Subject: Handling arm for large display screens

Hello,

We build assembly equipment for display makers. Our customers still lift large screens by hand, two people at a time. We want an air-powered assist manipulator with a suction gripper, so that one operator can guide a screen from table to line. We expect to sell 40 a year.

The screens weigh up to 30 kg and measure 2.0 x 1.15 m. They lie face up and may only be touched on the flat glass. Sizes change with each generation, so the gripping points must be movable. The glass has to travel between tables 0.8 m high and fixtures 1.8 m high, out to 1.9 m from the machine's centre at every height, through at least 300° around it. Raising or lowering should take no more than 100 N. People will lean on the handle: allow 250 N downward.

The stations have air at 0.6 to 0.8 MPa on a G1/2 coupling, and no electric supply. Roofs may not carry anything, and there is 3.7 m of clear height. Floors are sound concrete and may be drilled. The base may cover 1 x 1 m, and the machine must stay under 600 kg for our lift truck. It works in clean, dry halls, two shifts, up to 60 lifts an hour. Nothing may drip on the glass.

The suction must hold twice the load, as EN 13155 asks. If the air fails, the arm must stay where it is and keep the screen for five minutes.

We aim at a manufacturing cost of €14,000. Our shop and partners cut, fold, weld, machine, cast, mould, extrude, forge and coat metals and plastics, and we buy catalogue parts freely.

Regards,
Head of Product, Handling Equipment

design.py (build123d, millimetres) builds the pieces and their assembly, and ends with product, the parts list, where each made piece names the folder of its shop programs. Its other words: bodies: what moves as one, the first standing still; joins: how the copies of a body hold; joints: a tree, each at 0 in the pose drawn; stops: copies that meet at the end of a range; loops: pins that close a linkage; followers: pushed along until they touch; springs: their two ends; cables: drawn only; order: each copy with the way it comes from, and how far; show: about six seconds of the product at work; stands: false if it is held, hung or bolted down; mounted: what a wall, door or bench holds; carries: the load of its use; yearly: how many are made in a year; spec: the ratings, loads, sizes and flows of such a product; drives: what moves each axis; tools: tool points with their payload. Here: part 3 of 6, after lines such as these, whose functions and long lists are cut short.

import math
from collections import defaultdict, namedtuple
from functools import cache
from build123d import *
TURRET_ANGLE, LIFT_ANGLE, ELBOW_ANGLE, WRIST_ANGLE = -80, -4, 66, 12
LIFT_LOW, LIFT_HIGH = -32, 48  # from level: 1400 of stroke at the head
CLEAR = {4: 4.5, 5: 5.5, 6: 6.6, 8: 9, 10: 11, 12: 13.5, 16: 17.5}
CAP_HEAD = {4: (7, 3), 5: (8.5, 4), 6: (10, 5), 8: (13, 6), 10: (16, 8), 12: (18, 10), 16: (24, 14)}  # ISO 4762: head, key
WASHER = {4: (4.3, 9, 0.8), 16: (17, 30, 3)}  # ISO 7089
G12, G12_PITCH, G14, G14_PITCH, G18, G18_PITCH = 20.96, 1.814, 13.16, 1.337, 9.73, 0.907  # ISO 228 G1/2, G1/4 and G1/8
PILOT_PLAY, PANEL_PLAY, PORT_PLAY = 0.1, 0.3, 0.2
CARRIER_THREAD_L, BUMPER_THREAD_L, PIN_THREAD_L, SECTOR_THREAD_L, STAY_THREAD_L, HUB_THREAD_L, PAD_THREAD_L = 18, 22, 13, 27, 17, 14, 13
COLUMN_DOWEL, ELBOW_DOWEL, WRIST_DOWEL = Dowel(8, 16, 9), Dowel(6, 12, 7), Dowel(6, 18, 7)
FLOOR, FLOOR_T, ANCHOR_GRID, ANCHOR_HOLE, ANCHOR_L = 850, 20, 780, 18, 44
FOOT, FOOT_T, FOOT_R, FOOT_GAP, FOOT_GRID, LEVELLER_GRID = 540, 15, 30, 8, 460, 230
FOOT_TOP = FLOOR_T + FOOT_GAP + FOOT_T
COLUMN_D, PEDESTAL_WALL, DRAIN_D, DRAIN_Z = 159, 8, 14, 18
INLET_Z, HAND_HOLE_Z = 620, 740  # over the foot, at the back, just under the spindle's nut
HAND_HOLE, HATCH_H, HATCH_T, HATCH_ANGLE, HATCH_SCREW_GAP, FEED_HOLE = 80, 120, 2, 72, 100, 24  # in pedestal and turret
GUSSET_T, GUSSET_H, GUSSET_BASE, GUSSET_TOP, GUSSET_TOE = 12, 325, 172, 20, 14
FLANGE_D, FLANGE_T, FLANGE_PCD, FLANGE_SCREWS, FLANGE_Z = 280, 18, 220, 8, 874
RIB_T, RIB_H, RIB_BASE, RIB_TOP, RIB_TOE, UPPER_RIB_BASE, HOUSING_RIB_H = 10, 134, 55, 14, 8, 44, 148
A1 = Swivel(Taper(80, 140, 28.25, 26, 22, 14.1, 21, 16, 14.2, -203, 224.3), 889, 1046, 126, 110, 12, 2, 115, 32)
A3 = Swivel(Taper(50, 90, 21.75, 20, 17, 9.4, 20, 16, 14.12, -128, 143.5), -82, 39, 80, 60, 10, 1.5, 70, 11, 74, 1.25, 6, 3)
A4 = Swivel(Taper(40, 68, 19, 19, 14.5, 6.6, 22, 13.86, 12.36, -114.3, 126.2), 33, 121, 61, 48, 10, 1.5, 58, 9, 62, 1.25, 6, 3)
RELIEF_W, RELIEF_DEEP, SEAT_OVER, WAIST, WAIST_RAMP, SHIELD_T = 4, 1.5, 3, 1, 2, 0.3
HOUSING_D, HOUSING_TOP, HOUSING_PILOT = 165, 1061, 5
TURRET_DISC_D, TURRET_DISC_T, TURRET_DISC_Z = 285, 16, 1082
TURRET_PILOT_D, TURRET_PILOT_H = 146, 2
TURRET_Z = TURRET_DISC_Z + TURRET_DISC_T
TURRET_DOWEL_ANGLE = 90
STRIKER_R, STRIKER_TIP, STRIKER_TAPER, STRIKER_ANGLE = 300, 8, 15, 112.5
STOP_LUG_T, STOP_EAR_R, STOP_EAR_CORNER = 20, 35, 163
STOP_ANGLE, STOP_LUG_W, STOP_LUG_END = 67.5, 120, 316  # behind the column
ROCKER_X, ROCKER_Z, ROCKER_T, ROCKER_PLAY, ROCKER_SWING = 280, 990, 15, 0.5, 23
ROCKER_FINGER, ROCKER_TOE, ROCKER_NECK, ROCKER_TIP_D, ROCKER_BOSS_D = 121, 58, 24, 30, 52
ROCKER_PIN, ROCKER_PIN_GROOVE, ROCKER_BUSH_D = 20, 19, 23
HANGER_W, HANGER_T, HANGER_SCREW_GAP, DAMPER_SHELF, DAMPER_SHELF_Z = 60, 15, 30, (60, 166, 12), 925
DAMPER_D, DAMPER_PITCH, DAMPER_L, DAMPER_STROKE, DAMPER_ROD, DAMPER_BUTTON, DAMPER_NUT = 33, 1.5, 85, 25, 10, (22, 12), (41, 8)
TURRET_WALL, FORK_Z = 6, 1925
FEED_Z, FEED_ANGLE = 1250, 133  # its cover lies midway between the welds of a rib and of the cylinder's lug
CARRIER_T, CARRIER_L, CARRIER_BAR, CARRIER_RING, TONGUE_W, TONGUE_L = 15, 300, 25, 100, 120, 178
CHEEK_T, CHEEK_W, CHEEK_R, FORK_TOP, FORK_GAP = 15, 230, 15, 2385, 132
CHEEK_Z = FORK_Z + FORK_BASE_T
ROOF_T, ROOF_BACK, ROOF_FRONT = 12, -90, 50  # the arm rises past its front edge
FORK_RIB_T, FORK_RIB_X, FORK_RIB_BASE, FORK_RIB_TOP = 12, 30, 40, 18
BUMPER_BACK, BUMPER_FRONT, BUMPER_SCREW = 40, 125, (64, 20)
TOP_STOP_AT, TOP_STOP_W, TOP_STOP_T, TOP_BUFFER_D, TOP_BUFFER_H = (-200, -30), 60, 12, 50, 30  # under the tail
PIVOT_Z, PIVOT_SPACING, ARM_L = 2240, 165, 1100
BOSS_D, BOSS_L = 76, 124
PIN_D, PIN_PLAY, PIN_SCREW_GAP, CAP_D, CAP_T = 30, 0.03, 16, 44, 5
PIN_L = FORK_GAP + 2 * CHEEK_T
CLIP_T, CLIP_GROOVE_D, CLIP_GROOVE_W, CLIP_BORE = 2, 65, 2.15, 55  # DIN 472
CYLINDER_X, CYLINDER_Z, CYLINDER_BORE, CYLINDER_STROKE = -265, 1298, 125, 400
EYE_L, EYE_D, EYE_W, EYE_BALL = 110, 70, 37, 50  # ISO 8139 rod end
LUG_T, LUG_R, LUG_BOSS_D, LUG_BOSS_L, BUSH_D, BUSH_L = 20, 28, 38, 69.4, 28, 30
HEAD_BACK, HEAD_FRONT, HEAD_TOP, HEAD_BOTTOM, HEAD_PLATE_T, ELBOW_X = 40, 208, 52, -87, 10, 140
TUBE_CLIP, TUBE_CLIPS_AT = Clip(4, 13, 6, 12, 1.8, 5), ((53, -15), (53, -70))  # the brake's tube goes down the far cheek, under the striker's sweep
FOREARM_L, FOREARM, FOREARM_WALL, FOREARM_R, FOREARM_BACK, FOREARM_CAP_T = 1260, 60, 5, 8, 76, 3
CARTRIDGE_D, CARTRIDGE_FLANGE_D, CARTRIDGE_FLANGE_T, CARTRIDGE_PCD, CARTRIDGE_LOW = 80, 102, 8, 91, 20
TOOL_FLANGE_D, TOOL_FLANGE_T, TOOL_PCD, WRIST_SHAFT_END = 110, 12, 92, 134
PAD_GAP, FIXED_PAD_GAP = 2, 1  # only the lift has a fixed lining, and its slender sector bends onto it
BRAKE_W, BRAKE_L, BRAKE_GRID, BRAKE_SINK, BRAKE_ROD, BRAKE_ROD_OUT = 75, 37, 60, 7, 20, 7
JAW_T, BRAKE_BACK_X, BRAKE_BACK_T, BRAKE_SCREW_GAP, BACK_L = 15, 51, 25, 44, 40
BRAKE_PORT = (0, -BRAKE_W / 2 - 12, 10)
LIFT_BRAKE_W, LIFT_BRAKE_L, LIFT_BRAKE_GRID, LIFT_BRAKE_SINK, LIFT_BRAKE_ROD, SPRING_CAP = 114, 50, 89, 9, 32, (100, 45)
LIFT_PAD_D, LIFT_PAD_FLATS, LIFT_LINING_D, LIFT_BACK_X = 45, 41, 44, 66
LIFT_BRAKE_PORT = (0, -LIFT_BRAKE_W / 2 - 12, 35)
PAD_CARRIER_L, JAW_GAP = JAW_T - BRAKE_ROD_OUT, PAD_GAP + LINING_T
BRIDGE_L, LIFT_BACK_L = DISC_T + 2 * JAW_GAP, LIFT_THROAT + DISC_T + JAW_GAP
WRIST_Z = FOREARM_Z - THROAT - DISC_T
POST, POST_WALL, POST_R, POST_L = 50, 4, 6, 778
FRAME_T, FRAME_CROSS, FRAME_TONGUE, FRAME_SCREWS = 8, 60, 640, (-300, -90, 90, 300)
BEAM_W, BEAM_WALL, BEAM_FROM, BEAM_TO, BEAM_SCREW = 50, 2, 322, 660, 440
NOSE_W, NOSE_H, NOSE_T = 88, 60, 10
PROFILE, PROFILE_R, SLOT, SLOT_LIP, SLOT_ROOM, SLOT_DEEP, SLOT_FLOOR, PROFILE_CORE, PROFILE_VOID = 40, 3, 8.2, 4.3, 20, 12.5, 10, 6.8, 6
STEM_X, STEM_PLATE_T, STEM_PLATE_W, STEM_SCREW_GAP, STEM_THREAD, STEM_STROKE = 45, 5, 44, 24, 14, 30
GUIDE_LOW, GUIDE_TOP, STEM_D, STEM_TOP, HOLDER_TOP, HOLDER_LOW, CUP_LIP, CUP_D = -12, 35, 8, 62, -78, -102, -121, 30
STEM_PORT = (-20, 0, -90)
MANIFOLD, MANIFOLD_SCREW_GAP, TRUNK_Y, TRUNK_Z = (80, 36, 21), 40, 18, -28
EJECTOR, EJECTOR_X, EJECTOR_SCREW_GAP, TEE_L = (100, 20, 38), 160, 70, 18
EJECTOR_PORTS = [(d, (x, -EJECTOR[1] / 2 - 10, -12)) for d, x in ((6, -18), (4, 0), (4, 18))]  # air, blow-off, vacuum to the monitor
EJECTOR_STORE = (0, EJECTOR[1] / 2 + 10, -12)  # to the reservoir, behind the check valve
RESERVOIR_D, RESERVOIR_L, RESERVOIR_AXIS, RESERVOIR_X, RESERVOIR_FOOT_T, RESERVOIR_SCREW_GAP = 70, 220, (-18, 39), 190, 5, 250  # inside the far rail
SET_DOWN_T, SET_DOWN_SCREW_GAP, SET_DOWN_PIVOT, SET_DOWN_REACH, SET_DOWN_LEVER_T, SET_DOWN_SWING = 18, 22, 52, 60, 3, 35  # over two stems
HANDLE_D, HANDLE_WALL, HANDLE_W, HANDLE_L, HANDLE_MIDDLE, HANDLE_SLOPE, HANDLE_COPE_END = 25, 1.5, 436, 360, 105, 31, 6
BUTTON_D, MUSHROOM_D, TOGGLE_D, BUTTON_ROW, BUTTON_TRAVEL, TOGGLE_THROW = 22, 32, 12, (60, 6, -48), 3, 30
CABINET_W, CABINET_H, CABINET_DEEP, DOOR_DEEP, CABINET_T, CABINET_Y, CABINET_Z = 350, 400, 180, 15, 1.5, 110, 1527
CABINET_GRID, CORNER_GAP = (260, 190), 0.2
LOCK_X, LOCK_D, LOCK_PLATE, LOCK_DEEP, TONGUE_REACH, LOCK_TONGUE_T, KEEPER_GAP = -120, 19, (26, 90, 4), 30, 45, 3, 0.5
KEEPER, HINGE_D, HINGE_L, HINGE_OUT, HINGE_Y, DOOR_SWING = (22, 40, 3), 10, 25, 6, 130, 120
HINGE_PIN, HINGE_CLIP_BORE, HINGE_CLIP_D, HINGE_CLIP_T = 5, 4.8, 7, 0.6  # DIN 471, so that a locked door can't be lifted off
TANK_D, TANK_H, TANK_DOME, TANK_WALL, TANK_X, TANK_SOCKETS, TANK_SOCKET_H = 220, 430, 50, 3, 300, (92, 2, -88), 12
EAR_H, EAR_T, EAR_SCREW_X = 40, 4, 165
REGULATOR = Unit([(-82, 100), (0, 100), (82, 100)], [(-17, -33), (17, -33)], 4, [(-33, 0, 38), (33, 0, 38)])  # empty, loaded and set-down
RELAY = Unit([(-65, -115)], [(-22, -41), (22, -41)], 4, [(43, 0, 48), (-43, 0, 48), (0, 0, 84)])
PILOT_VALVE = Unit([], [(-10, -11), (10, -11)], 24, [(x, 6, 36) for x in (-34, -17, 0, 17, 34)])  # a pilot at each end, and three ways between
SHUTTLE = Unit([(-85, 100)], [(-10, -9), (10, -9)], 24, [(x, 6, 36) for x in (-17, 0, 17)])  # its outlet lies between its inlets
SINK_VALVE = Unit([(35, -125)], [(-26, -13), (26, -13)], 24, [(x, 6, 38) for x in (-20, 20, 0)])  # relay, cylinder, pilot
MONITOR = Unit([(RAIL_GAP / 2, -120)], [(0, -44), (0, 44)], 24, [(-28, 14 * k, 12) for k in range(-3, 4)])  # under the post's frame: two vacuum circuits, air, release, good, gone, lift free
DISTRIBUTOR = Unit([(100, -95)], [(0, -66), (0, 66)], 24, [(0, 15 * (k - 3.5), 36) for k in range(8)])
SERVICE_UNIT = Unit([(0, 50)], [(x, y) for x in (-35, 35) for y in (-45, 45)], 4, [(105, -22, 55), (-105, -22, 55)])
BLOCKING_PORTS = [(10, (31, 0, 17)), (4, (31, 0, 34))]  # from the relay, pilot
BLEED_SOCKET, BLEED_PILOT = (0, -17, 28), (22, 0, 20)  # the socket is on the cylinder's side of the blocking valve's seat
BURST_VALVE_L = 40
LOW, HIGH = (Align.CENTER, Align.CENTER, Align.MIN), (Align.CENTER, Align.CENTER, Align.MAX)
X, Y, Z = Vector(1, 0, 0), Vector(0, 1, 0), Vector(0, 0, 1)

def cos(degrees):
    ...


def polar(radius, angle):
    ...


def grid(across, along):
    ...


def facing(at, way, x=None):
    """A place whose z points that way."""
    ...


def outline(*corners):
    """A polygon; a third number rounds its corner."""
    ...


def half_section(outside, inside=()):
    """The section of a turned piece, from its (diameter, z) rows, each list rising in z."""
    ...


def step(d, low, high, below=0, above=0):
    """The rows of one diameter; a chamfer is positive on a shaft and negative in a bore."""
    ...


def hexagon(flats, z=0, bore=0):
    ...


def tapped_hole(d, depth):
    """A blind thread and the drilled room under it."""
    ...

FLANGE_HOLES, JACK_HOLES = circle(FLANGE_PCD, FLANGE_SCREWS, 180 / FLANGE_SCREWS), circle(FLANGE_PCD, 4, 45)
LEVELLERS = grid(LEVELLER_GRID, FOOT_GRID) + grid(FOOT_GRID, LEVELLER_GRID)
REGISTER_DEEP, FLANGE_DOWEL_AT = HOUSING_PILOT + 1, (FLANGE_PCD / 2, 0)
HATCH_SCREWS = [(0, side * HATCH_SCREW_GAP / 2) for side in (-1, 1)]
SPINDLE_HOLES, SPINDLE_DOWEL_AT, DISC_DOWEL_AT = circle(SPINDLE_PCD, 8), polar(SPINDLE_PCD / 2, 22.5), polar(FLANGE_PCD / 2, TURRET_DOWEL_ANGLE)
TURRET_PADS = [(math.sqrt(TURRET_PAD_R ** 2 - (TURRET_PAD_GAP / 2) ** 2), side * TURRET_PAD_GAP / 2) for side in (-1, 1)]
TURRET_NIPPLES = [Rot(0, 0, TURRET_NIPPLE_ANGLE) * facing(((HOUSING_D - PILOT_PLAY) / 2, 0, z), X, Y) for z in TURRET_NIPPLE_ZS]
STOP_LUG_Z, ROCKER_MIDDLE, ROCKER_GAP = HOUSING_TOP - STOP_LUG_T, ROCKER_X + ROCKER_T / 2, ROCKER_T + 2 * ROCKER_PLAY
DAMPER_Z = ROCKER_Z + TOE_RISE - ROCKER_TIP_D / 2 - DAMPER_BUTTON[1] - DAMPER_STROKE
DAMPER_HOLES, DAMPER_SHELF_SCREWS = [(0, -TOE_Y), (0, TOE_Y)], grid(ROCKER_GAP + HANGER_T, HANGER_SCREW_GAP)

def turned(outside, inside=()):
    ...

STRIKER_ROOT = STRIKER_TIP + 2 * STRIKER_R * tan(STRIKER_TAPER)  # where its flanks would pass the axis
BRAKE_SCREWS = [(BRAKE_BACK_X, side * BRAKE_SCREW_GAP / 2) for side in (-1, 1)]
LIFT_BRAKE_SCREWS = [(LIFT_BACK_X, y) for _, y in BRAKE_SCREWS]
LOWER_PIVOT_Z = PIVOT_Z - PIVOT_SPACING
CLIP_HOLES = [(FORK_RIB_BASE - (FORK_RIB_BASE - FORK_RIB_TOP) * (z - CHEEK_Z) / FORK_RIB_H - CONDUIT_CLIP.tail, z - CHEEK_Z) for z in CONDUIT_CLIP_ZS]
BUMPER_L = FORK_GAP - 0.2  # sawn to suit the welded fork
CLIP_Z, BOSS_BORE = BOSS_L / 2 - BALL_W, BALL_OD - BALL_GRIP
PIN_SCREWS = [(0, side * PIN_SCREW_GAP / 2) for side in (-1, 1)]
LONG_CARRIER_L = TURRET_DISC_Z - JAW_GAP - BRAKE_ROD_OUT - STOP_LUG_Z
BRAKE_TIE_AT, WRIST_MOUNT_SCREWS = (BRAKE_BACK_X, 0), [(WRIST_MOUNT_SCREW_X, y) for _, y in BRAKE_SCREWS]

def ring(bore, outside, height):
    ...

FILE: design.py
def make_rod_end_ball():
    with BuildPart() as ball:
        Sphere(EYE_BALL / 2)
        Box(EYE_BALL, EYE_BALL, EYE_W, mode=Mode.INTERSECT)
        Hole(PIN_D / 2)
    return ball.part


def headed_pin(d, groove, span):
    """Its head lies at +z, and a DIN 471 circlip at -z."""
    end = span / 2
    return turned(step(d - 0.05, -end - 6, -end - 1.4, below=1) + step(groove, -end - 1.4, -end - 0.1) + step(d - 0.05, -end - 0.1, end) + step(d + 8, end, end + 5, above=1))


def shaft_clip(bore, outside, thickness):
    with BuildPart() as clip:
        add(ring(bore, outside, thickness))
        with Locations((outside / 2, 0)):
            Box(outside / 2, bore / 5, 4 * thickness, mode=Mode.SUBTRACT)
    return clip.part


def make_rocker_clip():
    """DIN 471, 20 x 1.2; it thins toward its lugs."""
    inner, width, lug, gap, hole = ROCKER_PIN_GROOVE / 2, 2.6, 4, 3.6, 2
    across = (gap + lug) / 2
    with BuildPart() as clip:
        with BuildSketch() as flat:
            with Locations((0, 0.2 * width)):
                Circle(inner + 0.8 * width)
            with Locations((-across, -0.6 * inner), (across, -0.6 * inner)):
                Rectangle(lug, inner + lug, align=(Align.CENTER, Align.MAX))
            Circle(inner + lug, mode=Mode.INTERSECT)
            Circle(inner, mode=Mode.SUBTRACT)
            Rectangle(gap, inner + 2 * lug, align=(Align.CENTER, Align.MAX), mode=Mode.SUBTRACT)
            fillet(flat.vertices(), 0.15 * width)
            with Locations(*[(x, -math.sqrt((inner + lug - hole) ** 2 - across ** 2)) for x in (-across, across)]):
                Circle(hole / 2, mode=Mode.SUBTRACT)  # for the pliers
        extrude(amount=1.2)
    return clip.part


def brake_cylinder(tapped):
    """It is sold with through holes, or with tapped ones in its rod's face."""
    with BuildPart() as body:
        with BuildSketch():
            RectangleRounded(BRAKE_W, BRAKE_W, 5)
        extrude(amount=BRAKE_L)
        with Locations(facing(BRAKE_PORT, -Y)):
            add(tube_port(4, 12))
        if tapped:
            with Locations(*[(x, y, BRAKE_L) for x, y in grid(BRAKE_GRID, BRAKE_GRID)]):
                add(tapped_hole(6, STAY_THREAD_L), mode=Mode.SUBTRACT)
        else:
            with Locations(*[facing((x, y, 0), -Z) for x, y in grid(BRAKE_GRID, BRAKE_GRID)]):
                CounterBoreHole(CLEAR[6] / 2, CAP_HEAD[6][0] / 2 + 0.5, BRAKE_SINK)
        with Locations((0, 0, BRAKE_L)):
            Cylinder(BRAKE_ROD / 2 + 0.1, BRAKE_L - 6, align=HIGH, mode=Mode.SUBTRACT)
    return body.part


def make_lift_brake_cylinder():
    """The springs lie in the cap; the screw on it draws them back for fitting."""
    d, height = SPRING_CAP
    with BuildPart() as body:
        with BuildSketch():
            RectangleRounded(LIFT_BRAKE_W, LIFT_BRAKE_W, 8)
        extrude(amount=LIFT_BRAKE_L)
        revolve(half_section(step(d, -height, 0, below=6)))
        extrude(hexagon(19, -height), -8)
        with Locations(facing(LIFT_BRAKE_PORT, -Y)):
            add(tube_port(4, 12))
        with Locations(*[facing((x, y, 0), -Z) for x, y in grid(LIFT_BRAKE_GRID, LIFT_BRAKE_GRID)]):
            CounterBoreHole(CLEAR[8] / 2, CAP_HEAD[8][0] / 2 + 0.5, LIFT_BRAKE_SINK)
        with Locations((0, 0, LIFT_BRAKE_L)):
            Cylinder(LIFT_BRAKE_ROD / 2 + 0.1, LIFT_BRAKE_L - 6, align=HIGH, mode=Mode.SUBTRACT)
    return body.part


def brake_rod(d=BRAKE_ROD, body=BRAKE_L):
    top = body + BRAKE_ROD_OUT
    return turned(step(d, 6, top, above=0.5), step(0, 6, top - PAD_THREAD_L) + step(10, top - PAD_THREAD_L, top))


# Bought: tank, valves and fittings

@cache
def tube_port(tube, length):
    """A push-in connection whose mouth lies on z = 0."""
    return turned(step(tube + 6, -length, -2.5) + step(tube + 3, -2.5, -1.5) + step(tube + 5, -1.5, 0), step(0, -length, -4) + step(tube + PORT_PLAY, -4, 0))


def port_plug(tube):  # drawn to fill the port, whose collet grips it
    return turned(step(tube + PORT_PLAY, -4, 0) + step(tube + 3, 0, 10, above=1))


def stud(thread, length, flats, height):
    """The screwed end of a fitting: its hexagon seats on z = 0."""
    with BuildPart() as end:
        Cylinder(thread / 2, length, align=HIGH)
        extrude(hexagon(flats), height)
    return end.part


def make_tank():
    straight = TANK_H / 2 - TANK_DOME
    with BuildPart() as tank:
        with Locations(*[(-TANK_D / 2 - 40, y, z) for y, z in grid(TONGUE_W + EAR_T, CABINET_GRID[1])]):
            Box(80, EAR_T, EAR_H, align=(Align.MIN, Align.CENTER, Align.CENTER))
        with Locations(*[facing((EAR_SCREW_X - TANK_X, 0, side * CABINET_GRID[1] / 2), Y) for side in (-1, 1)]):
            Hole(CLEAR[8] / 2)
        with Locations(*[facing((TANK_D / 2 + TANK_SOCKET_H, 0, z), X) for z in TANK_SOCKETS]):
            Cylinder(12, 2 * TANK_SOCKET_H, align=HIGH)
        with Locations((0, 0, -TANK_H / 2 - TANK_SOCKET_H)):
            Cylinder(16, 2 * TANK_SOCKET_H, align=LOW)
        for side in (-1, 1):
            revolve(half_section(step(TANK_D + 3, side * (straight - 6) - 4, side * (straight - 6) + 4, 1.5, 1.5)))  # girth seam
        for wall, mode in ((0, Mode.ADD), (TANK_WALL, Mode.SUBTRACT)):
            with BuildSketch(Plane.XZ):
                Rectangle(TANK_D - 2 * wall, 2 * straight)
                with Locations((0, straight), (0, -straight)):
                    Ellipse(TANK_D / 2 - wall, TANK_DOME - wall)
                split(bisect_by=Plane.YZ)
            revolve(mode=mode)
        with Locations(*[facing((TANK_D / 2, 0, z), X) for z in TANK_SOCKETS]):
            Hole(G14 / 2, TANK_SOCKET_H)
        with Locations((0, 0, -TANK_H / 2)):
            Hole(G12 / 2, TANK_SOCKET_H)
    return tank.part


def make_safety_valve():
    """On its elbow; it hangs toward +x."""
    with BuildPart() as valve:
        add(stud(G14, 9, 17, 8))
        Cylinder(8, 36, align=LOW)
        with Locations((0, 0, 36)):
            Sphere(9)
        with Locations(facing((0, 0, 36), X)):
            add(turned(step(16, 0, 35) + step(21, 35, 60, 1, 1) + step(17, 60, 90) + step(13, 90, 100, above=2)))
    return valve.part


def elbow_fitting(thread, flats, tube, height):
    """The tube leaves toward +x."""
    with BuildPart() as fitting:
        add(stud(thread, 9, flats, 6))
        Cylinder(tube / 2 + 4, height + tube / 2 + 4, align=LOW)
        with Locations(facing((tube + 14, 0, height), X)):
            add(tube_port(tube, tube + 14))
            Hole(0.35 * tube, tube + 14)
        with Locations((0, 0, height + 0.35 * tube)):
            Cylinder(0.35 * tube, height + tube + 9, align=HIGH, mode=Mode.SUBTRACT)
    return fitting.part


def make_tank_outlet():
    with BuildPart() as outlet:
        add(elbow_fitting(G12, 27, 18, 45))
        with Locations((0, 0, 58)):
            add(turned(step(12, 0, 12) + step(18, 12, 18, 1, 1)))  # drain cock
    return outlet.part


def make_inlet_coupling():
    with BuildPart() as coupling:
        add(stud(G12, 12, 24, 10))
        revolve(half_section(step(14, 10, 24) + step(11, 24, 28) + step(13, 28, 36, above=1)))
        with Locations(facing((0, 0, -26), -Z)):
            add(tube_port(12, 14))
        Hole(4)
    return coupling.part


def make_blocking_valve():
    with BuildPart() as valve:
        add(stud(G12, 12, 27, 6))
        with Locations((0, 0, 6)):
            Box(34, 34, 36, align=LOW)
        for tube, port in BLOCKING_PORTS:
            with Locations(facing(port, X)):
                add(tube_port(tube, 14))
        with Locations((0, 0, BLEED_SOCKET[2] + 2)):
            Cylinder(5, BLEED_SOCKET[2] + 14, align=HIGH, mode=Mode.SUBTRACT)
        with Locations(facing(BLEED_SOCKET, -Y)):
            Hole(G18 / 2, 8)
            Hole(2, -BLEED_SOCKET[1])
    return valve.part


def make_bleed_valve():
    with BuildPart() as valve:
        add(stud(G18, 6, 14, 5))
        revolve(half_section(step(20, 5, 32, 1, 1) + step(8, 32, 37, above=1)))  # the button on its end opens it without air
        with Locations(facing(BLEED_PILOT, X)):
            add(tube_port(4, 14))
        with Locations((0, 0, 5)):
            Cylinder(0.5, 11, align=HIGH, mode=Mode.SUBTRACT)  # orifice
    return valve.part


def make_burst_valve():
    """Its stem plugs into a 10 mm port."""
    with BuildPart() as valve:
        revolve(half_section(step(10 + PORT_PLAY, -4, 0) + step(20, 0, BURST_VALVE_L - 12, 1, 1)))
        with Locations((0, 0, BURST_VALVE_L)):
            add(tube_port(10, 12))
    return valve.part


SILENCER_PORT = (24, 0, 13)  # ahead of its throttle


def make_silencer():
    with BuildPart() as silencer:
        add(stud(G12, 12, 24, 6))
        revolve(half_section(step(22, 6, 20) + [(20, 20), (14, 40)]))
        with Locations(facing(SILENCER_PORT, X)):
            add(tube_port(4, 15))
            Hole(1.25, SILENCER_PORT[0])
        Hole(5, 22)
    return silencer.part


def finish_unit(body, unit, tubes, lengths):
    """Adds a unit's push-in ports, which face away from the panel, and its screw holes."""
    with BuildPart() as piece:
        add(body)
        for port, tube in zip(unit.ports, tubes):
            with Locations(port):
                add(tube_port(tube, lengths))
        with Locations(*unit.screws):
            Hole(CLEAR[4] / 2)
    return piece.part


def make_regulator():
    with BuildPart() as body:
        with Locations((0, -8)):
            Box(50, 66, REGULATOR.grip, align=LOW)
        Box(50, 46, 52, align=LOW)
        with Locations((0, 0, 12)):
            Box(78, 14, 16, align=LOW)
        with Locations(facing((0, 23, 28), Y)):
            add(turned(step(46, 0, 14) + [(32, 34)] + step(12, 34, 42) + step(34, 42, 60, 1, 2)))  # bonnet and knob
        revolve(half_section(step(12, 52, 60) + step(42, 60, 82, above=1.5), step(0, 52, 80) + step(36, 80, 82)))  # gauge
    return finish_unit(body.part, REGULATOR, (6, 6), 12)


def make_relay():
    with BuildPart() as body:
        Box(66, 98, RELAY.grip, align=LOW)
        Box(66, 66, 58, align=LOW)
        with Locations((0, 0, 16)):
            Box(104, 20, 20, align=LOW)
        revolve(half_section(step(62, 58, 72, above=4)))
    return finish_unit(body.part, RELAY, (10, 10, 6), 14)


def make_pilot_valve(ways=6):
    with BuildPart() as body:
        Box(52, 35, PILOT_VALVE.grip, align=LOW)
        with Locations((0, 6)):
            Box(84, 22, PILOT_VALVE.grip, align=LOW)
    return finish_unit(body.part, PILOT_VALVE, (4, ways, ways, ways, 4), 12)


def sensing_valve(ways):
    with BuildPart() as valve:
        add(make_pilot_valve(ways))
        with Locations(facing((0, -17.5, PILOT_VALVE.grip / 2), -Y)):
            add(turned(step(8, 0, 8) + step(16, 8, 20, 1, 1)))  # sets its pressure or its throttle
    return valve.part


def make_shuttle_valve():
    with BuildPart() as body:
        Box(50, 30, SHUTTLE.grip, align=LOW)
    return finish_unit(body.part, SHUTTLE, (4, 4, 4), 12)


def make_sink_valve():
    with BuildPart() as body:
        Box(70, 40, SINK_VALVE.grip, align=LOW)
        with Locations(facing((0, -20, SINK_VALVE.grip / 2), -Y)):
            add(turned(step(8, 0, 8) + step(16, 8, 20, 1, 1)))  # the throttle's screw
    return finish_unit(body.part, SINK_VALVE, (10, 10, 4), 14)


def make_distributor():
    with BuildPart() as body:
        Box(28, 150, DISTRIBUTOR.grip, align=LOW)
        with Locations(facing((0, -90, 12.5), -Y)):
            add(tube_port(18, 15))
        with Locations((0, 95)):
            Box(28, 40, DISTRIBUTOR.grip, align=LOW)
            add(turned(step(12, 0, 32) + step(40, 32, 54, above=1.5), step(0, 0, 52) + step(34, 52, 54)))  # the tank's gauge
        with Locations(facing((0, 115, 14), Y)):
            add(turned(step(16, 0, 10) + step(26, 10, 24, 1, 2)))  # lockable dump valve
    return finish_unit(body.part, DISTRIBUTOR, (10, 4, 6, 6, 6, 6, 6, 6), 12)

def make_service_unit():
    """Shut-off valve, separator with regulator and gauge, and check valve, from +x to -x."""
    axis = SERVICE_UNIT.ports[0][2]
    with BuildPart() as unit:
        for x in (-35, 35):
            with Locations((x, 0)):
                Box(14, 110, SERVICE_UNIT.grip, align=LOW)
                Box(14, 50, axis, align=LOW)
        with Locations((0, 0, axis)):
            Box(66, 66, 66)
            Box(170, 46, 52)
            Box(230, 20, 20)
        with Locations(facing((0, -33, axis), -Y)):
            add(turned(step(62, 0, 95, above=14) + step(14, 95, 115)))  # bowl and drain
        with Locations(facing((0, 33, axis), Y)):
            add(turned(step(52, 0, 30, above=5) + step(42, 30, 65, above=3)))  # knob
        with Locations(facing((62, 23, axis), Y)):
            add(turned(step(20, 0, 12) + step(38, 12, 26, 1, 2)))  # lockable shut-off
        revolve(half_section(step(12, axis, axis + 40) + step(48, axis + 40, axis + 62, above=1.5), step(0, axis, axis + 60) + step(42, axis + 60, axis + 62)))  # gauge
        with Locations(*[facing(port, -Y) for port in SERVICE_UNIT.ports]):
            add(tube_port(12, 14))
        with Locations(*SERVICE_UNIT.screws):
            Hole(CLEAR[4] / 2, SERVICE_UNIT.grip)
    return unit.part


# Bought: vacuum parts

def make_stem_guide():
    with BuildPart() as guide:
        revolve(half_section(step(STEM_THREAD, GUIDE_LOW, GUIDE_TOP, above=0.5)))
        extrude(hexagon(19), -6)
        Hole(STEM_D / 2 + 0.05)
    return guide.part


def make_stem():
    with BuildPart() as stem:
        revolve(half_section(step(9.5, HOLDER_LOW - 7, HOLDER_LOW - 4, below=0.8) + step(8, HOLDER_LOW - 4, HOLDER_LOW) + step(STEM_D, HOLDER_LOW, GUIDE_TOP) + step(12, GUIDE_TOP, GUIDE_TOP + 8, above=1) + step(6, GUIDE_TOP + 8, STEM_TOP, above=0.5)))
        extrude(hexagon(14, HOLDER_LOW), HOLDER_TOP - HOLDER_LOW)
        with Locations(facing(STEM_PORT, -X)):
            add(tube_port(6, 16))
            Hole(1.75, 1 - STEM_PORT[0])
        with Locations((0, 0, HOLDER_LOW - 7)):
            Cylinder(1.75, STEM_PORT[2] - HOLDER_LOW + 8, align=LOW, mode=Mode.SUBTRACT)
    return stem.part


def make_stem_spring():  # drawn as the room that its coils fill
    return ring(STEM_D + 1.6, STEM_D + 3.6, GUIDE_LOW - HOLDER_TOP)


def make_cup():
    neck = HOLDER_LOW - 7
    return turned([(CUP_D, CUP_LIP), (CUP_D, CUP_LIP + 2), (21, CUP_LIP + 8), (17, CUP_LIP + 10), (17, HOLDER_LOW)],
                  [(CUP_D - 2, CUP_LIP), (14, CUP_LIP + 5), (4, CUP_LIP + 5), (4, neck), (9.5, neck), (9.5, neck + 3), (7.7, neck + 3), (7.7, HOLDER_LOW)])


MANIFOLD_X, MANIFOLD_Z, CUP_LINES = -(PROFILE + MANIFOLD[2]) / 2, -1.5 * PROFILE, (8, -8)
SET_DOWN_PORTS = [(32, y, SET_DOWN_T / 2) for y in (30, 46)]


def make_manifold():
    """Two chambers: the tee at +y serves the upper ports and the other the lower. Drawn on the bar's side."""
    length, height, thick = MANIFOLD
    with BuildPart() as block:
        with Locations((MANIFOLD_X, 0, MANIFOLD_Z)):
            Box(thick, length, height)
        for side in (-1, 1):
            with Locations(*[facing((MANIFOLD_X, side * (length / 2 + 8), MANIFOLD_Z + z), side * Y) for z in CUP_LINES]):
                add(tube_port(6, 8))
            with Locations((MANIFOLD_X, side * TRUNK_Y, TRUNK_Z)):
                Cylinder(6, TRUNK_Z - MANIFOLD_Z - height / 2, align=HIGH)
            with Locations(*[facing((MANIFOLD_X + end * TEE_L, side * TRUNK_Y, TRUNK_Z), end * X) for end in (-1, 1)]):
                add(tube_port(8, TEE_L))
            with Locations(facing((MANIFOLD_X, side * MANIFOLD_SCREW_GAP / 2, MANIFOLD_Z), X)):
                Hole(CLEAR[6] / 2)
    return block.part


def make_ejector():
    length, width, height = EJECTOR
    with BuildPart() as block:
        Box(length, width, height, align=HIGH)
        with Locations(*[facing((end * (length / 2 + 10), 0, TRUNK_Z), end * X) for end in (-1, 1)]):
            add(tube_port(8, 10))
        for tube, port in EJECTOR_PORTS:
            with Locations(facing(port, -Y)):
                add(tube_port(tube, 10))
        with Locations(facing(EJECTOR_STORE, Y)):
            add(tube_port(8, 10))
        with Locations((-EJECTOR_SCREW_GAP / 2, 0), (EJECTOR_SCREW_GAP / 2, 0)):
            Hole(CLEAR[4] / 2)
    return block.part


RESERVOIR_FACE = RESERVOIR_AXIS[1] + RESERVOIR_D / 2 + 10
RESERVOIR_PORT, GAUGE_SOCKET = (-RESERVOIR_L / 3, RESERVOIR_AXIS[0], RESERVOIR_FACE), (0, RESERVOIR_AXIS[0], RESERVOIR_FACE)


def make_vacuum_reservoir():
    """Along x; its foot lies on z = 0."""
    half = RESERVOIR_L / 2
    with BuildPart() as reservoir:
        Box(RESERVOIR_SCREW_GAP + 20, 30, RESERVOIR_FOOT_T, align=LOW)
        with Locations((0, RESERVOIR_AXIS[0] / 2)):
            Box(RESERVOIR_L - 20, 12, 12, align=LOW)
        with Locations(facing((0, *RESERVOIR_AXIS), X)):
            add(turned(step(RESERVOIR_D, -half, half, 6, 6)))
            add(turned(step(RESERVOIR_D - 4, 2 - half, half - 2, 5, 5)), mode=Mode.SUBTRACT)
        with Locations(RESERVOIR_PORT):
            add(tube_port(8, 11.5))
        with Locations(GAUGE_SOCKET):
            Cylinder(10, 11.5, align=HIGH)
            Hole(G14 / 2, 10)
        with Locations((-RESERVOIR_SCREW_GAP / 2, 0), (RESERVOIR_SCREW_GAP / 2, 0)):
            Hole(CLEAR[6] / 2)
    return reservoir.part


def make_vacuum_gauge():
    with BuildPart() as gauge:
        add(stud(G14, 9, 14, 8))
        revolve(half_section(step(50, 8, 32, 2, 1.5), step(0, 8, 30) + step(44, 30, 32)))
    return gauge.part


def make_vacuum_monitor():
    with BuildPart() as monitor:
        Box(36, 104, MONITOR.grip, align=LOW)
        with Locations(*[facing(port, -X) for port in MONITOR.ports]):
            add(tube_port(4, 10))
        with Locations(facing((18, 0, MONITOR.grip / 2), X)):
            add(turned(step(10, 0, 5) + step(16, 5, 26, 1, 1), step(0, 0, 12) + step(11, 12, 26)))  # whistle
        with Locations(*MONITOR.screws):
            Hole(CLEAR[4] / 2)
    return monitor.part


def make_set_down_valve():
    """On a bar's side, with x along the slot and y up."""
    with BuildPart() as valve:
        extrude(outline((-20, -12, 3), (20, -12, 3), (20, SET_DOWN_PIVOT + 10, 3), (-20, SET_DOWN_PIVOT + 10, 3)), SET_DOWN_T)
        with Locations(*[facing(port, X) for port in SET_DOWN_PORTS]):
            add(tube_port(6, 12))
        with Locations((0, SET_DOWN_PIVOT, SET_DOWN_T)):
            Hole(3.05, 12)
        with Locations((-SET_DOWN_SCREW_GAP / 2, 0), (SET_DOWN_SCREW_GAP / 2, 0)):
            Hole(CLEAR[6] / 2)
    return valve.part


def make_set_down_lever():
    middle = STEM_X - PROFILE / 2
    with BuildPart() as lever:
        revolve(half_section(step(6, SET_DOWN_T - 11, SET_DOWN_T + 0.2) + step(14, SET_DOWN_T + 0.2, middle + 6, above=1)))
        with Locations((0, 0, middle)):
            Box(SET_DOWN_REACH + 15, SET_DOWN_LEVER_T, 10, align=(Align.MAX, Align.CENTER, Align.CENTER))
    return lever.part


# Bought: controls, locks and hinges

def make_button_valve():
    with BuildPart() as valve:
        revolve(half_section(step(19, -42, -20) + step(BUTTON_D, -20, 0) + step(30, 0, 8, above=1.5), step(0, -42, 0) + step(21.4, 0, 8)))
        with Locations((-5, 0, -42), (5, 0, -42)):
            Hole(2.1, 4)
    return valve.part


def make_button_cap():
    return turned(step(21, BUTTON_TRAVEL, BUTTON_TRAVEL + 9, above=2))


def mushroom_cap(d):
    rim = BUTTON_TRAVEL + 9
    with BuildPart() as cap:
        revolve(half_section(step(21, BUTTON_TRAVEL, rim) + step(d, rim, rim + 8)))
        fillet(cap.edges().sort_by(Axis.Z)[-1], 6)
    return cap.part


def make_toggle_valve():
    with BuildPart() as valve:
        revolve(half_section(step(11, -35, -15) + step(TOGGLE_D, -15, 0) + step(11, 0, 10, above=1)))
        extrude(hexagon(14), 3)
        with Locations((0, 0, 5)):
            Box(4.2, 8, 5, align=LOW, mode=Mode.SUBTRACT)
        with Locations((-2.6, 0, -35), (2.6, 0, -35)):
            Hole(2.1, 4)
    return valve.part


def make_toggle_lever():
    with BuildPart() as lever:
        Sphere(2)
        revolve(half_section([(2.6, 0), (4.6, 16), (3, 18)]))
    return lever.part


def make_lock_housing():
    w, h, t = LOCK_PLATE
    with BuildPart() as housing:
        with BuildSketch():
            RectangleRounded(w, h, w / 2 - 2)
        extrude(amount=t)
        Cylinder(LOCK_D / 2, LOCK_DEEP - 6.2, align=HIGH)
        Hole(5.1)
    return housing.part


def make_lock_handle():
    with BuildPart() as handle:
        with BuildSketch(Plane.XY.offset(LOCK_PLATE[2] + 0.2)):
            SlotOverall(LOCK_PLATE[1] - 20, 14, rotation=90)
        extrude(amount=6)
        with Locations((0, 0, LOCK_PLATE[2] + 0.2)):
            Cylinder(5, LOCK_PLATE[2] + LOCK_DEEP - 5.8, align=HIGH)
            Box(6.9, 6.9, LOCK_PLATE[2] + LOCK_DEEP - 2.8, align=HIGH)
        with Locations((0, 0, 3 - LOCK_DEEP)):
            Hole(4 / 2, 10)
    return handle.part


def make_lock_tongue():
    with BuildPart() as tongue:
        with BuildSketch():
            SlotCenterPoint((8 - TONGUE_REACH / 2 - 4, 0), (0, 0), 16)
            Rectangle(7, 7, mode=Mode.SUBTRACT)
        extrude(amount=LOCK_TONGUE_T)
    return tongue.part


def make_hinge_pin():
    """Along z; the leaf lies toward -x, and the nose stops the door."""
    low, high = HINGE_L + 0.2, HINGE_L + HINGE_CLIP_T + 0.3
    nose = [polar(r, a) for r, a in ((5.2, DOOR_SWING - 90), (7.5, DOOR_SWING - 90), (7.5, 75), (5.2, 75))]
    with BuildPart() as half:
        revolve(half_section(step(HINGE_D, -HINGE_L, 0, below=2) + step(HINGE_PIN, 0, low) + step(HINGE_CLIP_BORE, low, high) + step(HINGE_PIN, high, high + 2, above=1)))
        extrude(outline((0, 1), (0, 7), (-HINGE_OUT, 7), (-HINGE_OUT, 1)), -HINGE_L + 2, dir=Z)
        extrude(outline((0, 0), nose[1], nose[2]), -8, dir=Z)
        with BuildSketch():
            add(outline(*nose))
            Circle(5.2, mode=Mode.SUBTRACT)
        extrude(amount=8)
    return half.part


def make_hinge_socket():
    with BuildPart() as half:
        revolve(half_section(step(HINGE_D, 0, HINGE_L, above=1)))
        extrude(outline((0, -1), (-HINGE_OUT, -1), (-HINGE_OUT, -7), (0, -7)), HINGE_L - 2, dir=Z)
        Hole(HINGE_PIN / 2 + 0.05)
    return half.part


# Layout: where each copy stands, which body carries it, how it is joined and when it goes in

PLACES, BODIES, JOINS, SCREWS, DOWELS = defaultdict(list), defaultdict(list), [], {}, {}
JOINTS, STOPS, SPRINGS, DRIVES, FOLLOWERS = [], [], [], [], []


def fit(name, body, *places):
    first = len(PLACES[name])
    PLACES[name] += places
    copies = [f"{name}-{first + k + 1}" for k in range(len(places))]
    BODIES[body] += copies
    return copies


def screws(d, length, body, *places):
    """Cap screws of class 12.9; on the moving links they go in with thread-locker."""
    name = f"Screw M{d}x{length}"
    SCREWS[name] = d, length
    return fit(name, body, *places)


def place_of(copy):
    name, _, number = copy.rpartition("-")
    return PLACES[name][int(number) - 1]


def at(frame, *point):
    return [round(v, 3) for v in (frame * Pos(*point)).position]


def way(frame, direction):
    return [round(v, 6) for v in (frame * Pos(direction)).position - frame.position]


def join(how, ones, *others):
    """Each of the first copies to each of the others."""
    JOINS.extend([one, other, how] for one in ones for group in others for other in group)


def pair(how, ones, others):
    JOINS.extend([one, other, how] for one, other in zip(ones, others))


def put(copies, frame=None, direction=Z, travel=30):
    """Steps that bring copies in from one direction of a frame; without a frame, from that direction of their own."""
    steps = defaultdict(list)
    for copy in copies:
        steps[tuple(way(frame or place_of(copy), direction))].append(copy)
    return [{"put": names, "from": list(origin), "travel": travel} for origin, names in steps.items()]


def each(copies, frame=None, direction=Z, travel=30):
    return [move for copy in copies for move in put([copy], frame, direction, travel)]


def screw_in(copies, bring=put):
    return bring(copies, travel=SCREWS[copies[0].rpartition("-")[0]][1] + 2)


def first(copies):
    return [{"put": copies}]


def built(name, steps, frame, direction, travel):
    """A group that is built aside, and the step that brings it in."""
    return [{"group": name, "steps": steps}, *put([f"@{name}"], frame, direction, travel)]


def joint(name, kind, on, moves, frame, axis=Z, **more):
    JOINTS.append({"name": name, "type": kind, "on": on, "moves": moves, "at": at(frame, 0, 0, 0), "axis": way(frame, axis), **more})


def stop(name, where, one, other):
    STOPS.append({"joint": name, "at": where, "between": [one, other]})


def spots(frame, points, z, turn=Location()):
    return [frame * Pos(x, y, z) * turn for x, y in points]


def ribs(frame, angles, radius, z, thickness, hanging=False):
    """Plates that stand, or hang, radially."""
    return [frame * Rot(0, 0, a) * Pos(radius, (-1 if hanging else 1) * thickness / 2, z) * Rot(-90 if hanging else 90, 0, 0) for a in angles]


FLIP, SIDE, WORLD = Rot(180, 0, 0), Rot(90, 0, 0), Location()  # SIDE stands a plate up, with its top face toward -y
SQUARE, DIAGONAL = (0, 90, 180, 270), (45, 135, 225, 315)
TURRET = Rot(0, 0, TURRET_ANGLE)
UPPER, LOWER = (TURRET * Pos(0, 0, z) * Rot(0, -LIFT_ANGLE, 0) for z in (PIVOT_Z, LOWER_PIVOT_Z))
HEAD = UPPER * Pos(ARM_L, 0, 0) * Rot(0, LIFT_ANGLE, 0)
ELBOW = HEAD * Pos(ELBOW_X, 0, 0)
FORE = ELBOW * Rot(0, 0, ELBOW_ANGLE)
TIP = FORE * Pos(FOREARM_L, 0, WRIST_Z)
TOOL = TIP * Rot(0, 0, WRIST_ANGLE)
GRIP = TOOL * Pos(0, 0, -TOOL_FLANGE_T - POST_L - FRAME_T)  # on top of the rails
HANDLE_AXIS = GRIP * Pos(0, -BEAM_TO - NOSE_T - HANDLE_D / 2, -PROFILE / 2)
HANDLE = HANDLE_AXIS * Rot(HANDLE_SLOPE, 0, 0)


def swivel(name, size, fixed, moving, frame, housing, shaft, spin, dowels=()):
    """Bearings, seal, shaft, washer and nut of one swivel: the steps before the shaft, and the rest. The shaft turns with the frame spin.
    dowels: the steps that press them into the bare shaft on the bench, so that no bearing takes the force."""
    hanging = size is A4
    low, high = Pos(0, 0, size.low + size.bearing.t) * FLIP, Pos(0, 0, size.high - size.bearing.t)
    near, far, flange_end = (low, high, -Z) if hanging else (high, low, Z)
    cups, cones = fit(f"{name} bearing cup", fixed, frame * near, frame * far), fit(f"{name} bearing cone", moving, spin * near, spin * far)
    mouth = {A1: HOUSING_TOP, A3: HEAD_TOP, A4: CARTRIDGE_LOW}[size]
    seal = fit(f"{name} seal", fixed, frame * Pos(0, 0, mouth) * (WORLD if hanging else FLIP))
    seat = spin * far * Pos(0, 0, size.bearing.t)
    shield = [] if hanging else fit("Grease shield" if size is A3 else "Turret grease shield", moving, seat)  # keeps the grease in the lower bearing
    seat *= Pos(0, 0, SHIELD_T * len(shield))
    washer, nut = fit(f"{name} tab washer", moving, seat) if size.washer_t else [], fit(f"{name} lock nut", moving, seat * Pos(0, 0, size.washer_t))
    join("press", cups + seal, housing)
    join("press", cones, shaft)  # under the bench press, with a sleeve through the housing behind the first cone
    entering = built(f"{name.lower()} shaft", first(shaft) + dowels, frame, flange_end, 230) if dowels else put(shaft, frame, flange_end, 230)
    return ([*put([cups[0], cones[0]], frame, flange_end, 50), *put(seal, frame, flange_end, 15)],
            [*entering, *put([cups[1], cones[1]], frame, -flange_end, 70), *put(shield, travel=50), *put(washer, travel=50), *put(nut, travel=50)])


Brake = namedtuple("Brake", "cylinder rod carrier lining body_l carrier_l rated peak")
JAW_BRAKE = Brake("Brake cylinder", "Brake rod", "Pad carrier", "Lining", BRAKE_L, PAD_CARRIER_L, 1820, 2450)
TURRET_BRAKE = JAW_BRAKE._replace(cylinder="Turret brake cylinder", rod="Turret brake rod", carrier="Long pad carrier", carrier_l=LONG_CARRIER_L)
LIFT_BRAKE = Brake("Lift brake cylinder", "Lift brake rod", "Lift pad carrier", "Lift lining", LIFT_BRAKE_L, PAD_CARRIER_L, 3000, 3000)


def brake(name, body, face, disc, kind=JAW_BRAKE):
    """A brake cylinder on a plate's outer face, whose z points through the plate to the disc; it is drawn freed. Gives its copies, and the steps that fit its pad."""
    seat, pad = face * Pos(0, 0, -kind.body_l), f"{name} pad"
    unit = fit(kind.cylinder, body, seat) + fit(kind.rod, pad, seat)
    carrier, lining = fit(kind.carrier, pad, face * Pos(0, 0, BRAKE_ROD_OUT)), fit(kind.lining, pad, face * Pos(0, 0, BRAKE_ROD_OUT + kind.carrier_l))
    pair("glue", lining, carrier)
    joint(name, "slide", body, pad, seat, range=[0, PAD_GAP])
    stop(name, PAD_GAP, lining[0], disc)
    DRIVES.append({"joint": name, "by": unit, "rated": kind.rated, "peak": kind.peak, "speed": 50})
    BRAKE_SEATS[name] = seat
    return unit, [*put(carrier, travel=30), *put(lining, travel=5)]


def jaw_brake(name, body, face, disc):
    unit, padding = brake(name, body, face, disc)
    return [*built(name, first(unit) + padding, face, -Z, 25), *screw_in(screws(6, 40, body, *spots(face, grid(BRAKE_GRID, BRAKE_GRID), BRAKE_SINK - BRAKE_L, FLIP)))]


def turret_brake(name, pad, disc):
    face = STOP_LUG * Pos(pad) * Rot(0, 0, 90)
    unit, padding = brake(name, "base", face, disc, TURRET_BRAKE)
    return [{"put": unit, "path": [way(STOP_LUG, -(BRAKE_ROD_OUT + 1) * Z), way(STOP_LUG, 80 * X), way(STOP_LUG, 4 * pad[1] * Y)]},
            *screw_in(screws(6, 35, "base", *spots(face, grid(BRAKE_GRID, BRAKE_GRID), STOP_LUG_T))), *padding]


def caliper(name, body, mount, disc, stack, tie_l, screw_l, turn=0):
    """mount lies on the face that carries it, on the pads' axis, with x away from the disc's centre. stack: its plates, each with the height it starts at."""
    plates = [fit(piece, body, mount * Pos(0, 0, z)) for piece, z in stack]
    inner, outer = (z for piece, z in stack if piece == "Brake base")
    top = outer + JAW_T
    steps = [*first(plates[0]), *[move for plate in plates[1:] for move in put(plate)], *screw_in(screws(8, tie_l, body, mount * Pos(*BRAKE_TIE_AT, top))),
             *jaw_brake(f"{name} brake", body, mount * Pos(0, 0, top) * FLIP * Rot(0, 0, turn), disc),
             *jaw_brake(f"{name} brake 2", body, mount * Pos(0, 0, inner) * Rot(0, 0, turn + 180), disc)]
    return [*built(f"{name} caliper", steps, mount, Y, 160), *screw_in(screws(10, screw_l, body, *spots(mount, BRAKE_SCREWS, top)))]


def lift_caliper(mount, sector):
    """One jaw, on the far cheek; mount is as for the other calipers."""
    top = LIFT_BACK_L + JAW_T
    back, jaw = fit("Lift brake back", "turret", mount * Pos(LIFT_BACK_X - BRAKE_BACK_X, 0)), fit("Lift brake jaw", "turret", mount * Pos(0, 0, LIFT_BACK_L))
    face = mount * Pos(0, 0, top) * FLIP * Rot(0, 0, 180)
    unit, padding = brake("lift brake", "turret", face, sector, LIFT_BRAKE)
    steps = [*first(back), *put(jaw), *screw_in(screws(8, 30, "turret", mount * Pos(LIFT_BACK_X, 0, top))), *built("lift brake", first(unit) + padding, face, -Z, 25),
             *screw_in(screws(8, 55, "turret", *spots(face, grid(LIFT_BRAKE_GRID, LIFT_BRAKE_GRID), LIFT_BRAKE_SINK - LIFT_BRAKE_L, FLIP)))]
    return [*built("lift caliper", steps, mount, Z, 160), *screw_in(screws(10, 50, "turret", *spots(mount, LIFT_BRAKE_SCREWS, top)))]


def buffered(name, body, post, place):
    """A polyurethane sleeve, bonded to a stop's post."""
    sleeve = fit(name, body, place)
    join("glue", sleeve, post)
    return sleeve


def hand_hole(body, frame, column, rubber_name):
    """The cover of a hand hole that faces +x, with the grommet for the tubes."""
    outside = frame * facing((COLUMN_D / 2 + HATCH_T, 0, 0), X, Y)
    cover, rubber = fit("Hand hole cover", body, frame), fit(rubber_name, body, outside)
    join("snap", rubber, cover)
    return [*built(f"{column} cover", first(cover) + put(rubber, travel=10), frame, X, 20), *screw_in(screws(5, 8, body, *spots(outside, HATCH_SCREWS, 0)))]


def doweled(dowel, body, host, face):
    """A dowel pressed into host, whose face looks along its z."""
    name = f"Dowel {dowel.d}x{dowel.length}"
    DOWELS[name] = dowel
    pin = fit(name, body, face * Pos(0, 0, 1 - dowel.deep))
    join("press", pin, [host])
    return put(pin, travel=dowel.deep + 2)


def jacks(body, frame, z):
    """Four levelling screws through a flange whose underside is at z."""
    nuts = fit("Nut M12", body, *spots(frame, JACK_HOLES, z + FLANGE_T))
    return [*each(nuts), *screw_in(screws(12, 35, body, *spots(frame, JACK_HOLES, z + 35)), each)]


def pinned(name, length, body, centre, sleeve="Pivot sleeve", between=BOSS_L):
    """A pin through centre, along its z. A sleeve goes in from each side up to the inner ring, then the pin, and a cap is screwed to each end."""
    sides = [centre * turn for turn in (WORLD, Rot(0, 180, 0))]
    ends = [side * Pos(0, 0, length / 2) for side in sides]
    return [*put(fit(sleeve, body, *[side * Pos(0, 0, between / 2) for side in sides]), travel=(length - between) / 2 + 5), *put(fit(name, body, centre), travel=length + 5),
            *put(fit("Pin cap", body, *ends), travel=8), *screw_in(screws(6, 16, body, *[place for end in ends for place in spots(end, PIN_SCREWS, CAP_T)]))]


BRAKE_SEATS = {}
JAWS = [("Brake base", BACK_L), ("Brake bridge", BACK_L + JAW_T), ("Brake base", BACK_L + JAW_T + BRIDGE_L)]
HAND_HOLES = Rot(0, 0, 90) * Pos(0, 0, FOOT_TOP + HAND_HOLE_Z), TURRET * Rot(0, 0, FEED_ANGLE) * Pos(0, 0, FEED_Z)
STOP_LUG = Rot(0, 0, STOP_ANGLE) * Pos(0, 0, STOP_LUG_Z)
ROCKER = Rot(0, 0, STOP_ANGLE) * facing((ROCKER_MIDDLE, 0, ROCKER_Z), X, Y)
CLIPS = [TURRET * facing((FORK_RIB_X + FORK_RIB_T, -PIN_L / 2 - x, CHEEK_Z + z), X, -Y) for x, z in CLIP_HOLES]
TUBE_CLIPS = [HEAD * facing((x, PIN_L / 2, z), Y, X) for x, z in TUBE_CLIPS_AT]


def lay_pedestal():
    plate = fit("Floor plate", "base", WORLD)
    corners = grid(ANCHOR_GRID, ANCHOR_GRID)
    anchors, washers = fit("Anchor", "base", *spots(WORLD, corners, 0)), fit("Washer M16", "base", *spots(WORLD, corners, FLOOR_T))
    nuts = fit("Nut M16", "base", *spots(WORLD, corners, FLOOR_T + WASHER[16][2]))
    foot, tube = fit("Foot", "base", Pos(0, 0, FOOT_TOP - FOOT_T)), fit("Pedestal tube", "base", Pos(0, 0, FOOT_TOP))
    flange = fit("Pedestal flange", "base", Pos(0, 0, FLANGE_Z - FLANGE_T))
    gussets = fit("Gusset", "base", *ribs(WORLD, DIAGONAL, COLUMN_D / 2, FOOT_TOP, GUSSET_T))
    top_ribs = fit("Flange rib", "base", *ribs(WORLD, DIAGONAL, COLUMN_D / 2, FLANGE_Z - FLANGE_T, RIB_T, True))
    join("weld", tube, foot, flange, gussets, top_ribs)  # MAG fillets, as on all the steel frames
    join("weld", foot, gussets)
    join("weld", flange, top_ribs)
    locks, levellers = fit("Nut M16", "base", *spots(WORLD, LEVELLERS, FOOT_TOP)), screws(16, 80, "base", *spots(WORLD, LEVELLERS, FLOOR_T + 80))
    inlet = fit("Inlet coupling", "base", facing((0, COLUMN_D / 2, FOOT_TOP + INLET_Z), Y))
    pedestal = [*first(foot), *put(tube), *put(flange), *put(gussets, None, X), *put(top_ribs, None, X), *put(locks), *screw_in(levellers), *put(inlet),
                *doweled(COLUMN_DOWEL, "base", flange[0], Pos(*FLANGE_DOWEL_AT, FLANGE_Z))]
    packers = fit("Foot packer", "base", *spots(WORLD, grid(FOOT_GRID, FOOT_GRID), FLOOR_T))  # shimmed to suit once the pedestal is level
    foot_washers = fit("Washer M16", "base", *spots(WORLD, grid(FOOT_GRID, FOOT_GRID), FOOT_TOP))
    bolts = screws(16, 45, "base", *spots(WORLD, grid(FOOT_GRID, FOOT_GRID), FOOT_TOP + WASHER[16][2]))
    return [*first(plate), *put(anchors), *put(washers), *put(nuts), *put(packers), *built("pedestal", pedestal, WORLD, Z, 60), *put(foot_washers), *screw_in(bolts)]


def lay_turret_stop(lug):
    """The dampers' springs hold the rocker upright. Gives the rocker, and the steps."""
    span, below = ROCKER_GAP + 2 * HANGER_T, Rot(0, 0, STOP_ANGLE) * Pos(ROCKER_MIDDLE, 0)
    rocker, bush = (fit(name, "rocker", ROCKER * Pos(0, 0, -ROCKER_T / 2)) for name in ("Stop rocker", "Rocker bush"))
    axle, clip = fit("Rocker pin", "base", ROCKER), fit("Rocker clip", "base", ROCKER * Pos(0, 0, -span / 2 - 1.3))
    join("press", bush, rocker)
    join("snap", clip, axle)
    joint("rocker", "hinge", "base", "rocker", ROCKER, range=[-ROCKER_SWING, ROCKER_SWING], holds_by="load")
    for end in (-ROCKER_SWING, ROCKER_SWING):
        stop("rocker", end, rocker[0], lug)
    underside = DAMPER_SHELF_Z - DAMPER_SHELF[2]
    shelf = first(fit("Damper shelf", "base", below * Pos(0, 0, underside)))
    for number, seat in enumerate(spots(below, DAMPER_HOLES, DAMPER_Z)):
        name = f"damper {number + 1}"
        body, rod = fit("Turret damper", "base", seat), fit("Turret damper rod", name, seat)
        joint(name, "slide", "base", name, seat, -Z, range=[0, DAMPER_STROKE])
        FOLLOWERS.append({"joint": name, "between": [rod[0], rocker[0]], "toward": -1})
        shelf += put(body + rod, travel=80)
    shelf += put(fit("Damper nut", "base", *spots(below, DAMPER_HOLES, DAMPER_SHELF_Z), *spots(below, DAMPER_HOLES, underside, FLIP)), travel=70)
    return rocker, [*built("rocker", first(rocker) + put(bush, travel=20), WORLD, -Z, 210), *put(axle, travel=span + 10), *put(clip, None, -Z, 8),
                    *built("dampers", shelf, WORLD, -Z, 70), *screw_in(screws(8, 25, "base", *spots(below, DAMPER_SHELF_SCREWS, underside, FLIP)))]


def lay_turret_swivel():
    housing, flange = fit("Turret housing", "base", WORLD), fit("Housing flange", "base", Pos(0, 0, FLANGE_Z + FLANGE_T) * FLIP)
    webs = [web for name, angles in (("Housing rib", (0, 180, 270)), ("Short rib", (90,)))
            for web in fit(name, "base", *ribs(WORLD, angles, (HOUSING_D - PILOT_PLAY) / 2, FLANGE_Z + FLANGE_T, RIB_T))]
    lug, hangers = fit("Stop lug", "base", STOP_LUG), fit("Rocker hanger", "base", *[ROCKER * Pos(0, 0, z) for z in (-ROCKER_GAP / 2 - HANGER_T, ROCKER_GAP / 2)])
    join("weld", housing, flange, webs, lug)
    join("weld", flange, webs)
    join("weld", lug, hangers)
    spindle, disc = fit("Spindle", "turret", TURRET), fit("Turret disc", "turret", TURRET * Pos(0, 0, TURRET_DISC_Z))
    seating, shafting = swivel("Turret", A1, "base", "turret", WORLD, housing, spindle, TURRET)
    cartridge = [*first(housing), *put(flange, WORLD, -Z), *put(webs, None, X), *put(lug), *put(hangers, WORLD, -Z), *seating, *shafting,
                 *put(fit("Grease nipple", "base", *TURRET_NIPPLES), travel=8)]
    rocker, damping = lay_turret_stop(lug[0])
    striker = TURRET_ANGLE + STRIKER_ANGLE
    finger = Vector(ROCKER_X, ROCKER_TIP_D / 2)  # the range ends where the striker meets it; the damper then gives 9.6 degrees more
    touch = math.degrees(math.atan2(finger.Y, finger.X) + math.asin(STRIKER_ROOT / 2 * cos(STRIKER_TAPER) / finger.length)) - STRIKER_TAPER
    ends = [round(STOP_ANGLE - striker + touch - 360, 2), round(STOP_ANGLE - striker - touch, 2)]
    joint("turret", "hinge", "base", "turret", Pos(0, 0, A1.high), range=ends)
    for end in ends:
        stop("turret", end, "Turret flange-1", rocker[0])
    brakes = [move for name, pad in zip(("turret brake", "turret brake 2"), TURRET_PADS) for move in turret_brake(name, pad, disc[0])]
    return [*built("turret cartridge", cartridge, WORLD, Z, 30), *jacks("base", WORLD, FLANGE_Z), *screw_in(screws(16, 40, "base", *spots(WORLD, FLANGE_HOLES, FLANGE_Z + FLANGE_T)), each), *brakes, *damping,
            *doweled(COLUMN_DOWEL, "turret", spindle[0], TURRET * Pos(*SPINDLE_DOWEL_AT, TURRET_DISC_Z)), *put(disc),
            *screw_in(screws(12, 35, "turret", *spots(TURRET, SPINDLE_HOLES, TURRET_Z + TURRET_PILOT_H))), *doweled(COLUMN_DOWEL, "turret", disc[0], TURRET * Pos(*DISC_DOWEL_AT, TURRET_Z))]

def lay_turret():
    deck = TURRET_Z + FLANGE_T
    flange, tube = fit("Turret flange", "turret", TURRET * Rot(0, 0, TURRET_DOWEL_ANGLE) * Pos(0, 0, deck) * FLIP), fit("Turret tube", "turret", TURRET * Rot(0, 0, FEED_ANGLE) * Pos(0, 0, deck))
    low_ribs = fit("Flange rib", "turret", *ribs(TURRET, (0, 90, 270), COLUMN_D / 2, deck, RIB_T))
    lug = fit("Cylinder lug", "turret", TURRET * Pos(CYLINDER_X, LUG_T / 2, CYLINDER_Z) * SIDE)
    carriers = fit("Carrier", "turret", *[TURRET * Pos(0, 0, CABINET_Z + side * CABINET_GRID[1] / 2 - CARRIER_T / 2) for side in (-1, 1)])
    base, high_ribs = fit("Fork base", "turret", TURRET * Pos(0, 0, FORK_Z)), fit("Upper rib", "turret", *ribs(TURRET, SQUARE, COLUMN_D / 2, FORK_Z, RIB_T, True))
    near = fit("Near cheek", "turret", TURRET * Pos(0, -FORK_GAP / 2, LOWER_PIVOT_Z) * SIDE)
    far = fit("Far cheek", "turret", TURRET * Pos(0, PIN_L / 2, LOWER_PIVOT_Z) * SIDE)
    near_rib, far_rib = (fit(f"{name} fork rib", "turret", *ribs(TURRET * Pos(FORK_RIB_X + FORK_RIB_T / 2, 0), [angle], PIN_L / 2, CHEEK_Z, FORK_RIB_T)) for name, angle in (("Near", 270), ("Far", 90)))
    roof = fit("Fork roof", "turret", TURRET * Pos((ROOF_FRONT + ROOF_BACK) / 2, 0, FORK_TOP - ROOF_T))
    join("weld", tube, flange, low_ribs, lug, carriers, base, high_ribs)
    join("weld", flange, low_ribs, lug)
    join("weld", base, high_ribs, near, far, near_rib, far_rib)
    top_stop = TURRET * Pos(0, 0, PIVOT_Z) * Rot(0, -LIFT_HIGH, 0) * Pos(TOP_STOP_AT[0], 0, TOP_STOP_AT[1] - TOP_BUFFER_H)
    shelf, buffer = fit("Buffer shelf", "turret", top_stop * Pos(0, 0, -TOP_STOP_T)), fit("Top buffer", "turret", top_stop)
    join("weld", roof + shelf, near, far)
    pair("weld", near_rib + far_rib, near + far)
    boss = fit("Lug boss", "turret", TURRET * Pos(CYLINDER_X, 0, CYLINDER_Z) * SIDE)
    bushes = fit("Lug bush", "turret", *[place_of(boss[0]) * turn * Pos(0, 0, LUG_BOSS_L / 2 - BUSH_L) for turn in (WORLD, FLIP)])
    join("weld", lug, boss)
    join("press", bushes, boss)
    bumper = fit("Bumper", "turret", TURRET * Pos(0, BUMPER_L / 2, CHEEK_Z) * SIDE)
    bumper_screws = screws(8, 35, "turret", *[TURRET * facing((BUMPER_SCREW[0], side * PIN_L / 2, CHEEK_Z + BUMPER_SCREW[1]), side * Y) for side in (-1, 1)])
    column = [*first(flange), *put(tube), *put(low_ribs, None, X), *put(lug, TURRET, -X), *each(carriers, TURRET, Z, 520), *put(base), *put(high_ribs, None, X),
              *put(near + far, TURRET), *put(near_rib + far_rib, None, X), *put(roof), *put(shelf, TURRET, -X, 80), *put(boss, travel=50), *put(bushes, travel=BUSH_L + 5),
              *put(buffer, travel=15), *put(bumper, TURRET, X, 100), *screw_in(bumper_screws)]
    return [*built("turret", column, WORLD, Z, 40), *jacks("turret", TURRET, TURRET_Z), *screw_in(screws(16, 40, "turret", *spots(TURRET, FLANGE_HOLES, deck)), each),
            *hand_hole("base", HAND_HOLES[0], "pedestal", "Pedestal grommet"), *hand_hole("turret", HAND_HOLES[1], "turret", "Feed grommet")]


def lay_arm(body, frame):
    """The tube and its two bosses; then the bearings of each, whose inner rings stay with the fork and the head."""
    tube, bosses = fit("Arm tube", body, frame * SIDE), fit("Pivot boss", body, frame * SIDE, frame * Pos(ARM_L, 0) * SIDE)
    join("weld", tube, bosses)
    filling = []
    for boss, holder in zip(bosses, ("turret", "head")):
        seats = [place_of(boss) * turn * Pos(0, 0, CLIP_Z) for turn in (WORLD, FLIP)]
        clips = fit("Circlip", body, *[seat * Pos(0, 0, -CLIP_T) for seat in seats])
        outers, inners = fit("Pivot bearing outer ring", body, *seats), fit("Pivot bearing inner ring", holder, *seats)
        join("snap", clips, [boss])
        join("press", outers, [boss])
        filling += [*put(clips[:1], travel=25), *put([outers[0], inners[0]], travel=25), *put(fit("Inner spacer", holder, place_of(boss)), seats[1], Z, 115),
                    *put(clips[1:], travel=25), *put([outers[1], inners[1]], travel=25)]
    return tube, bosses, [*first(tube), *put(bosses[:1], frame, -X), *put(bosses[1:], frame, X)], filling
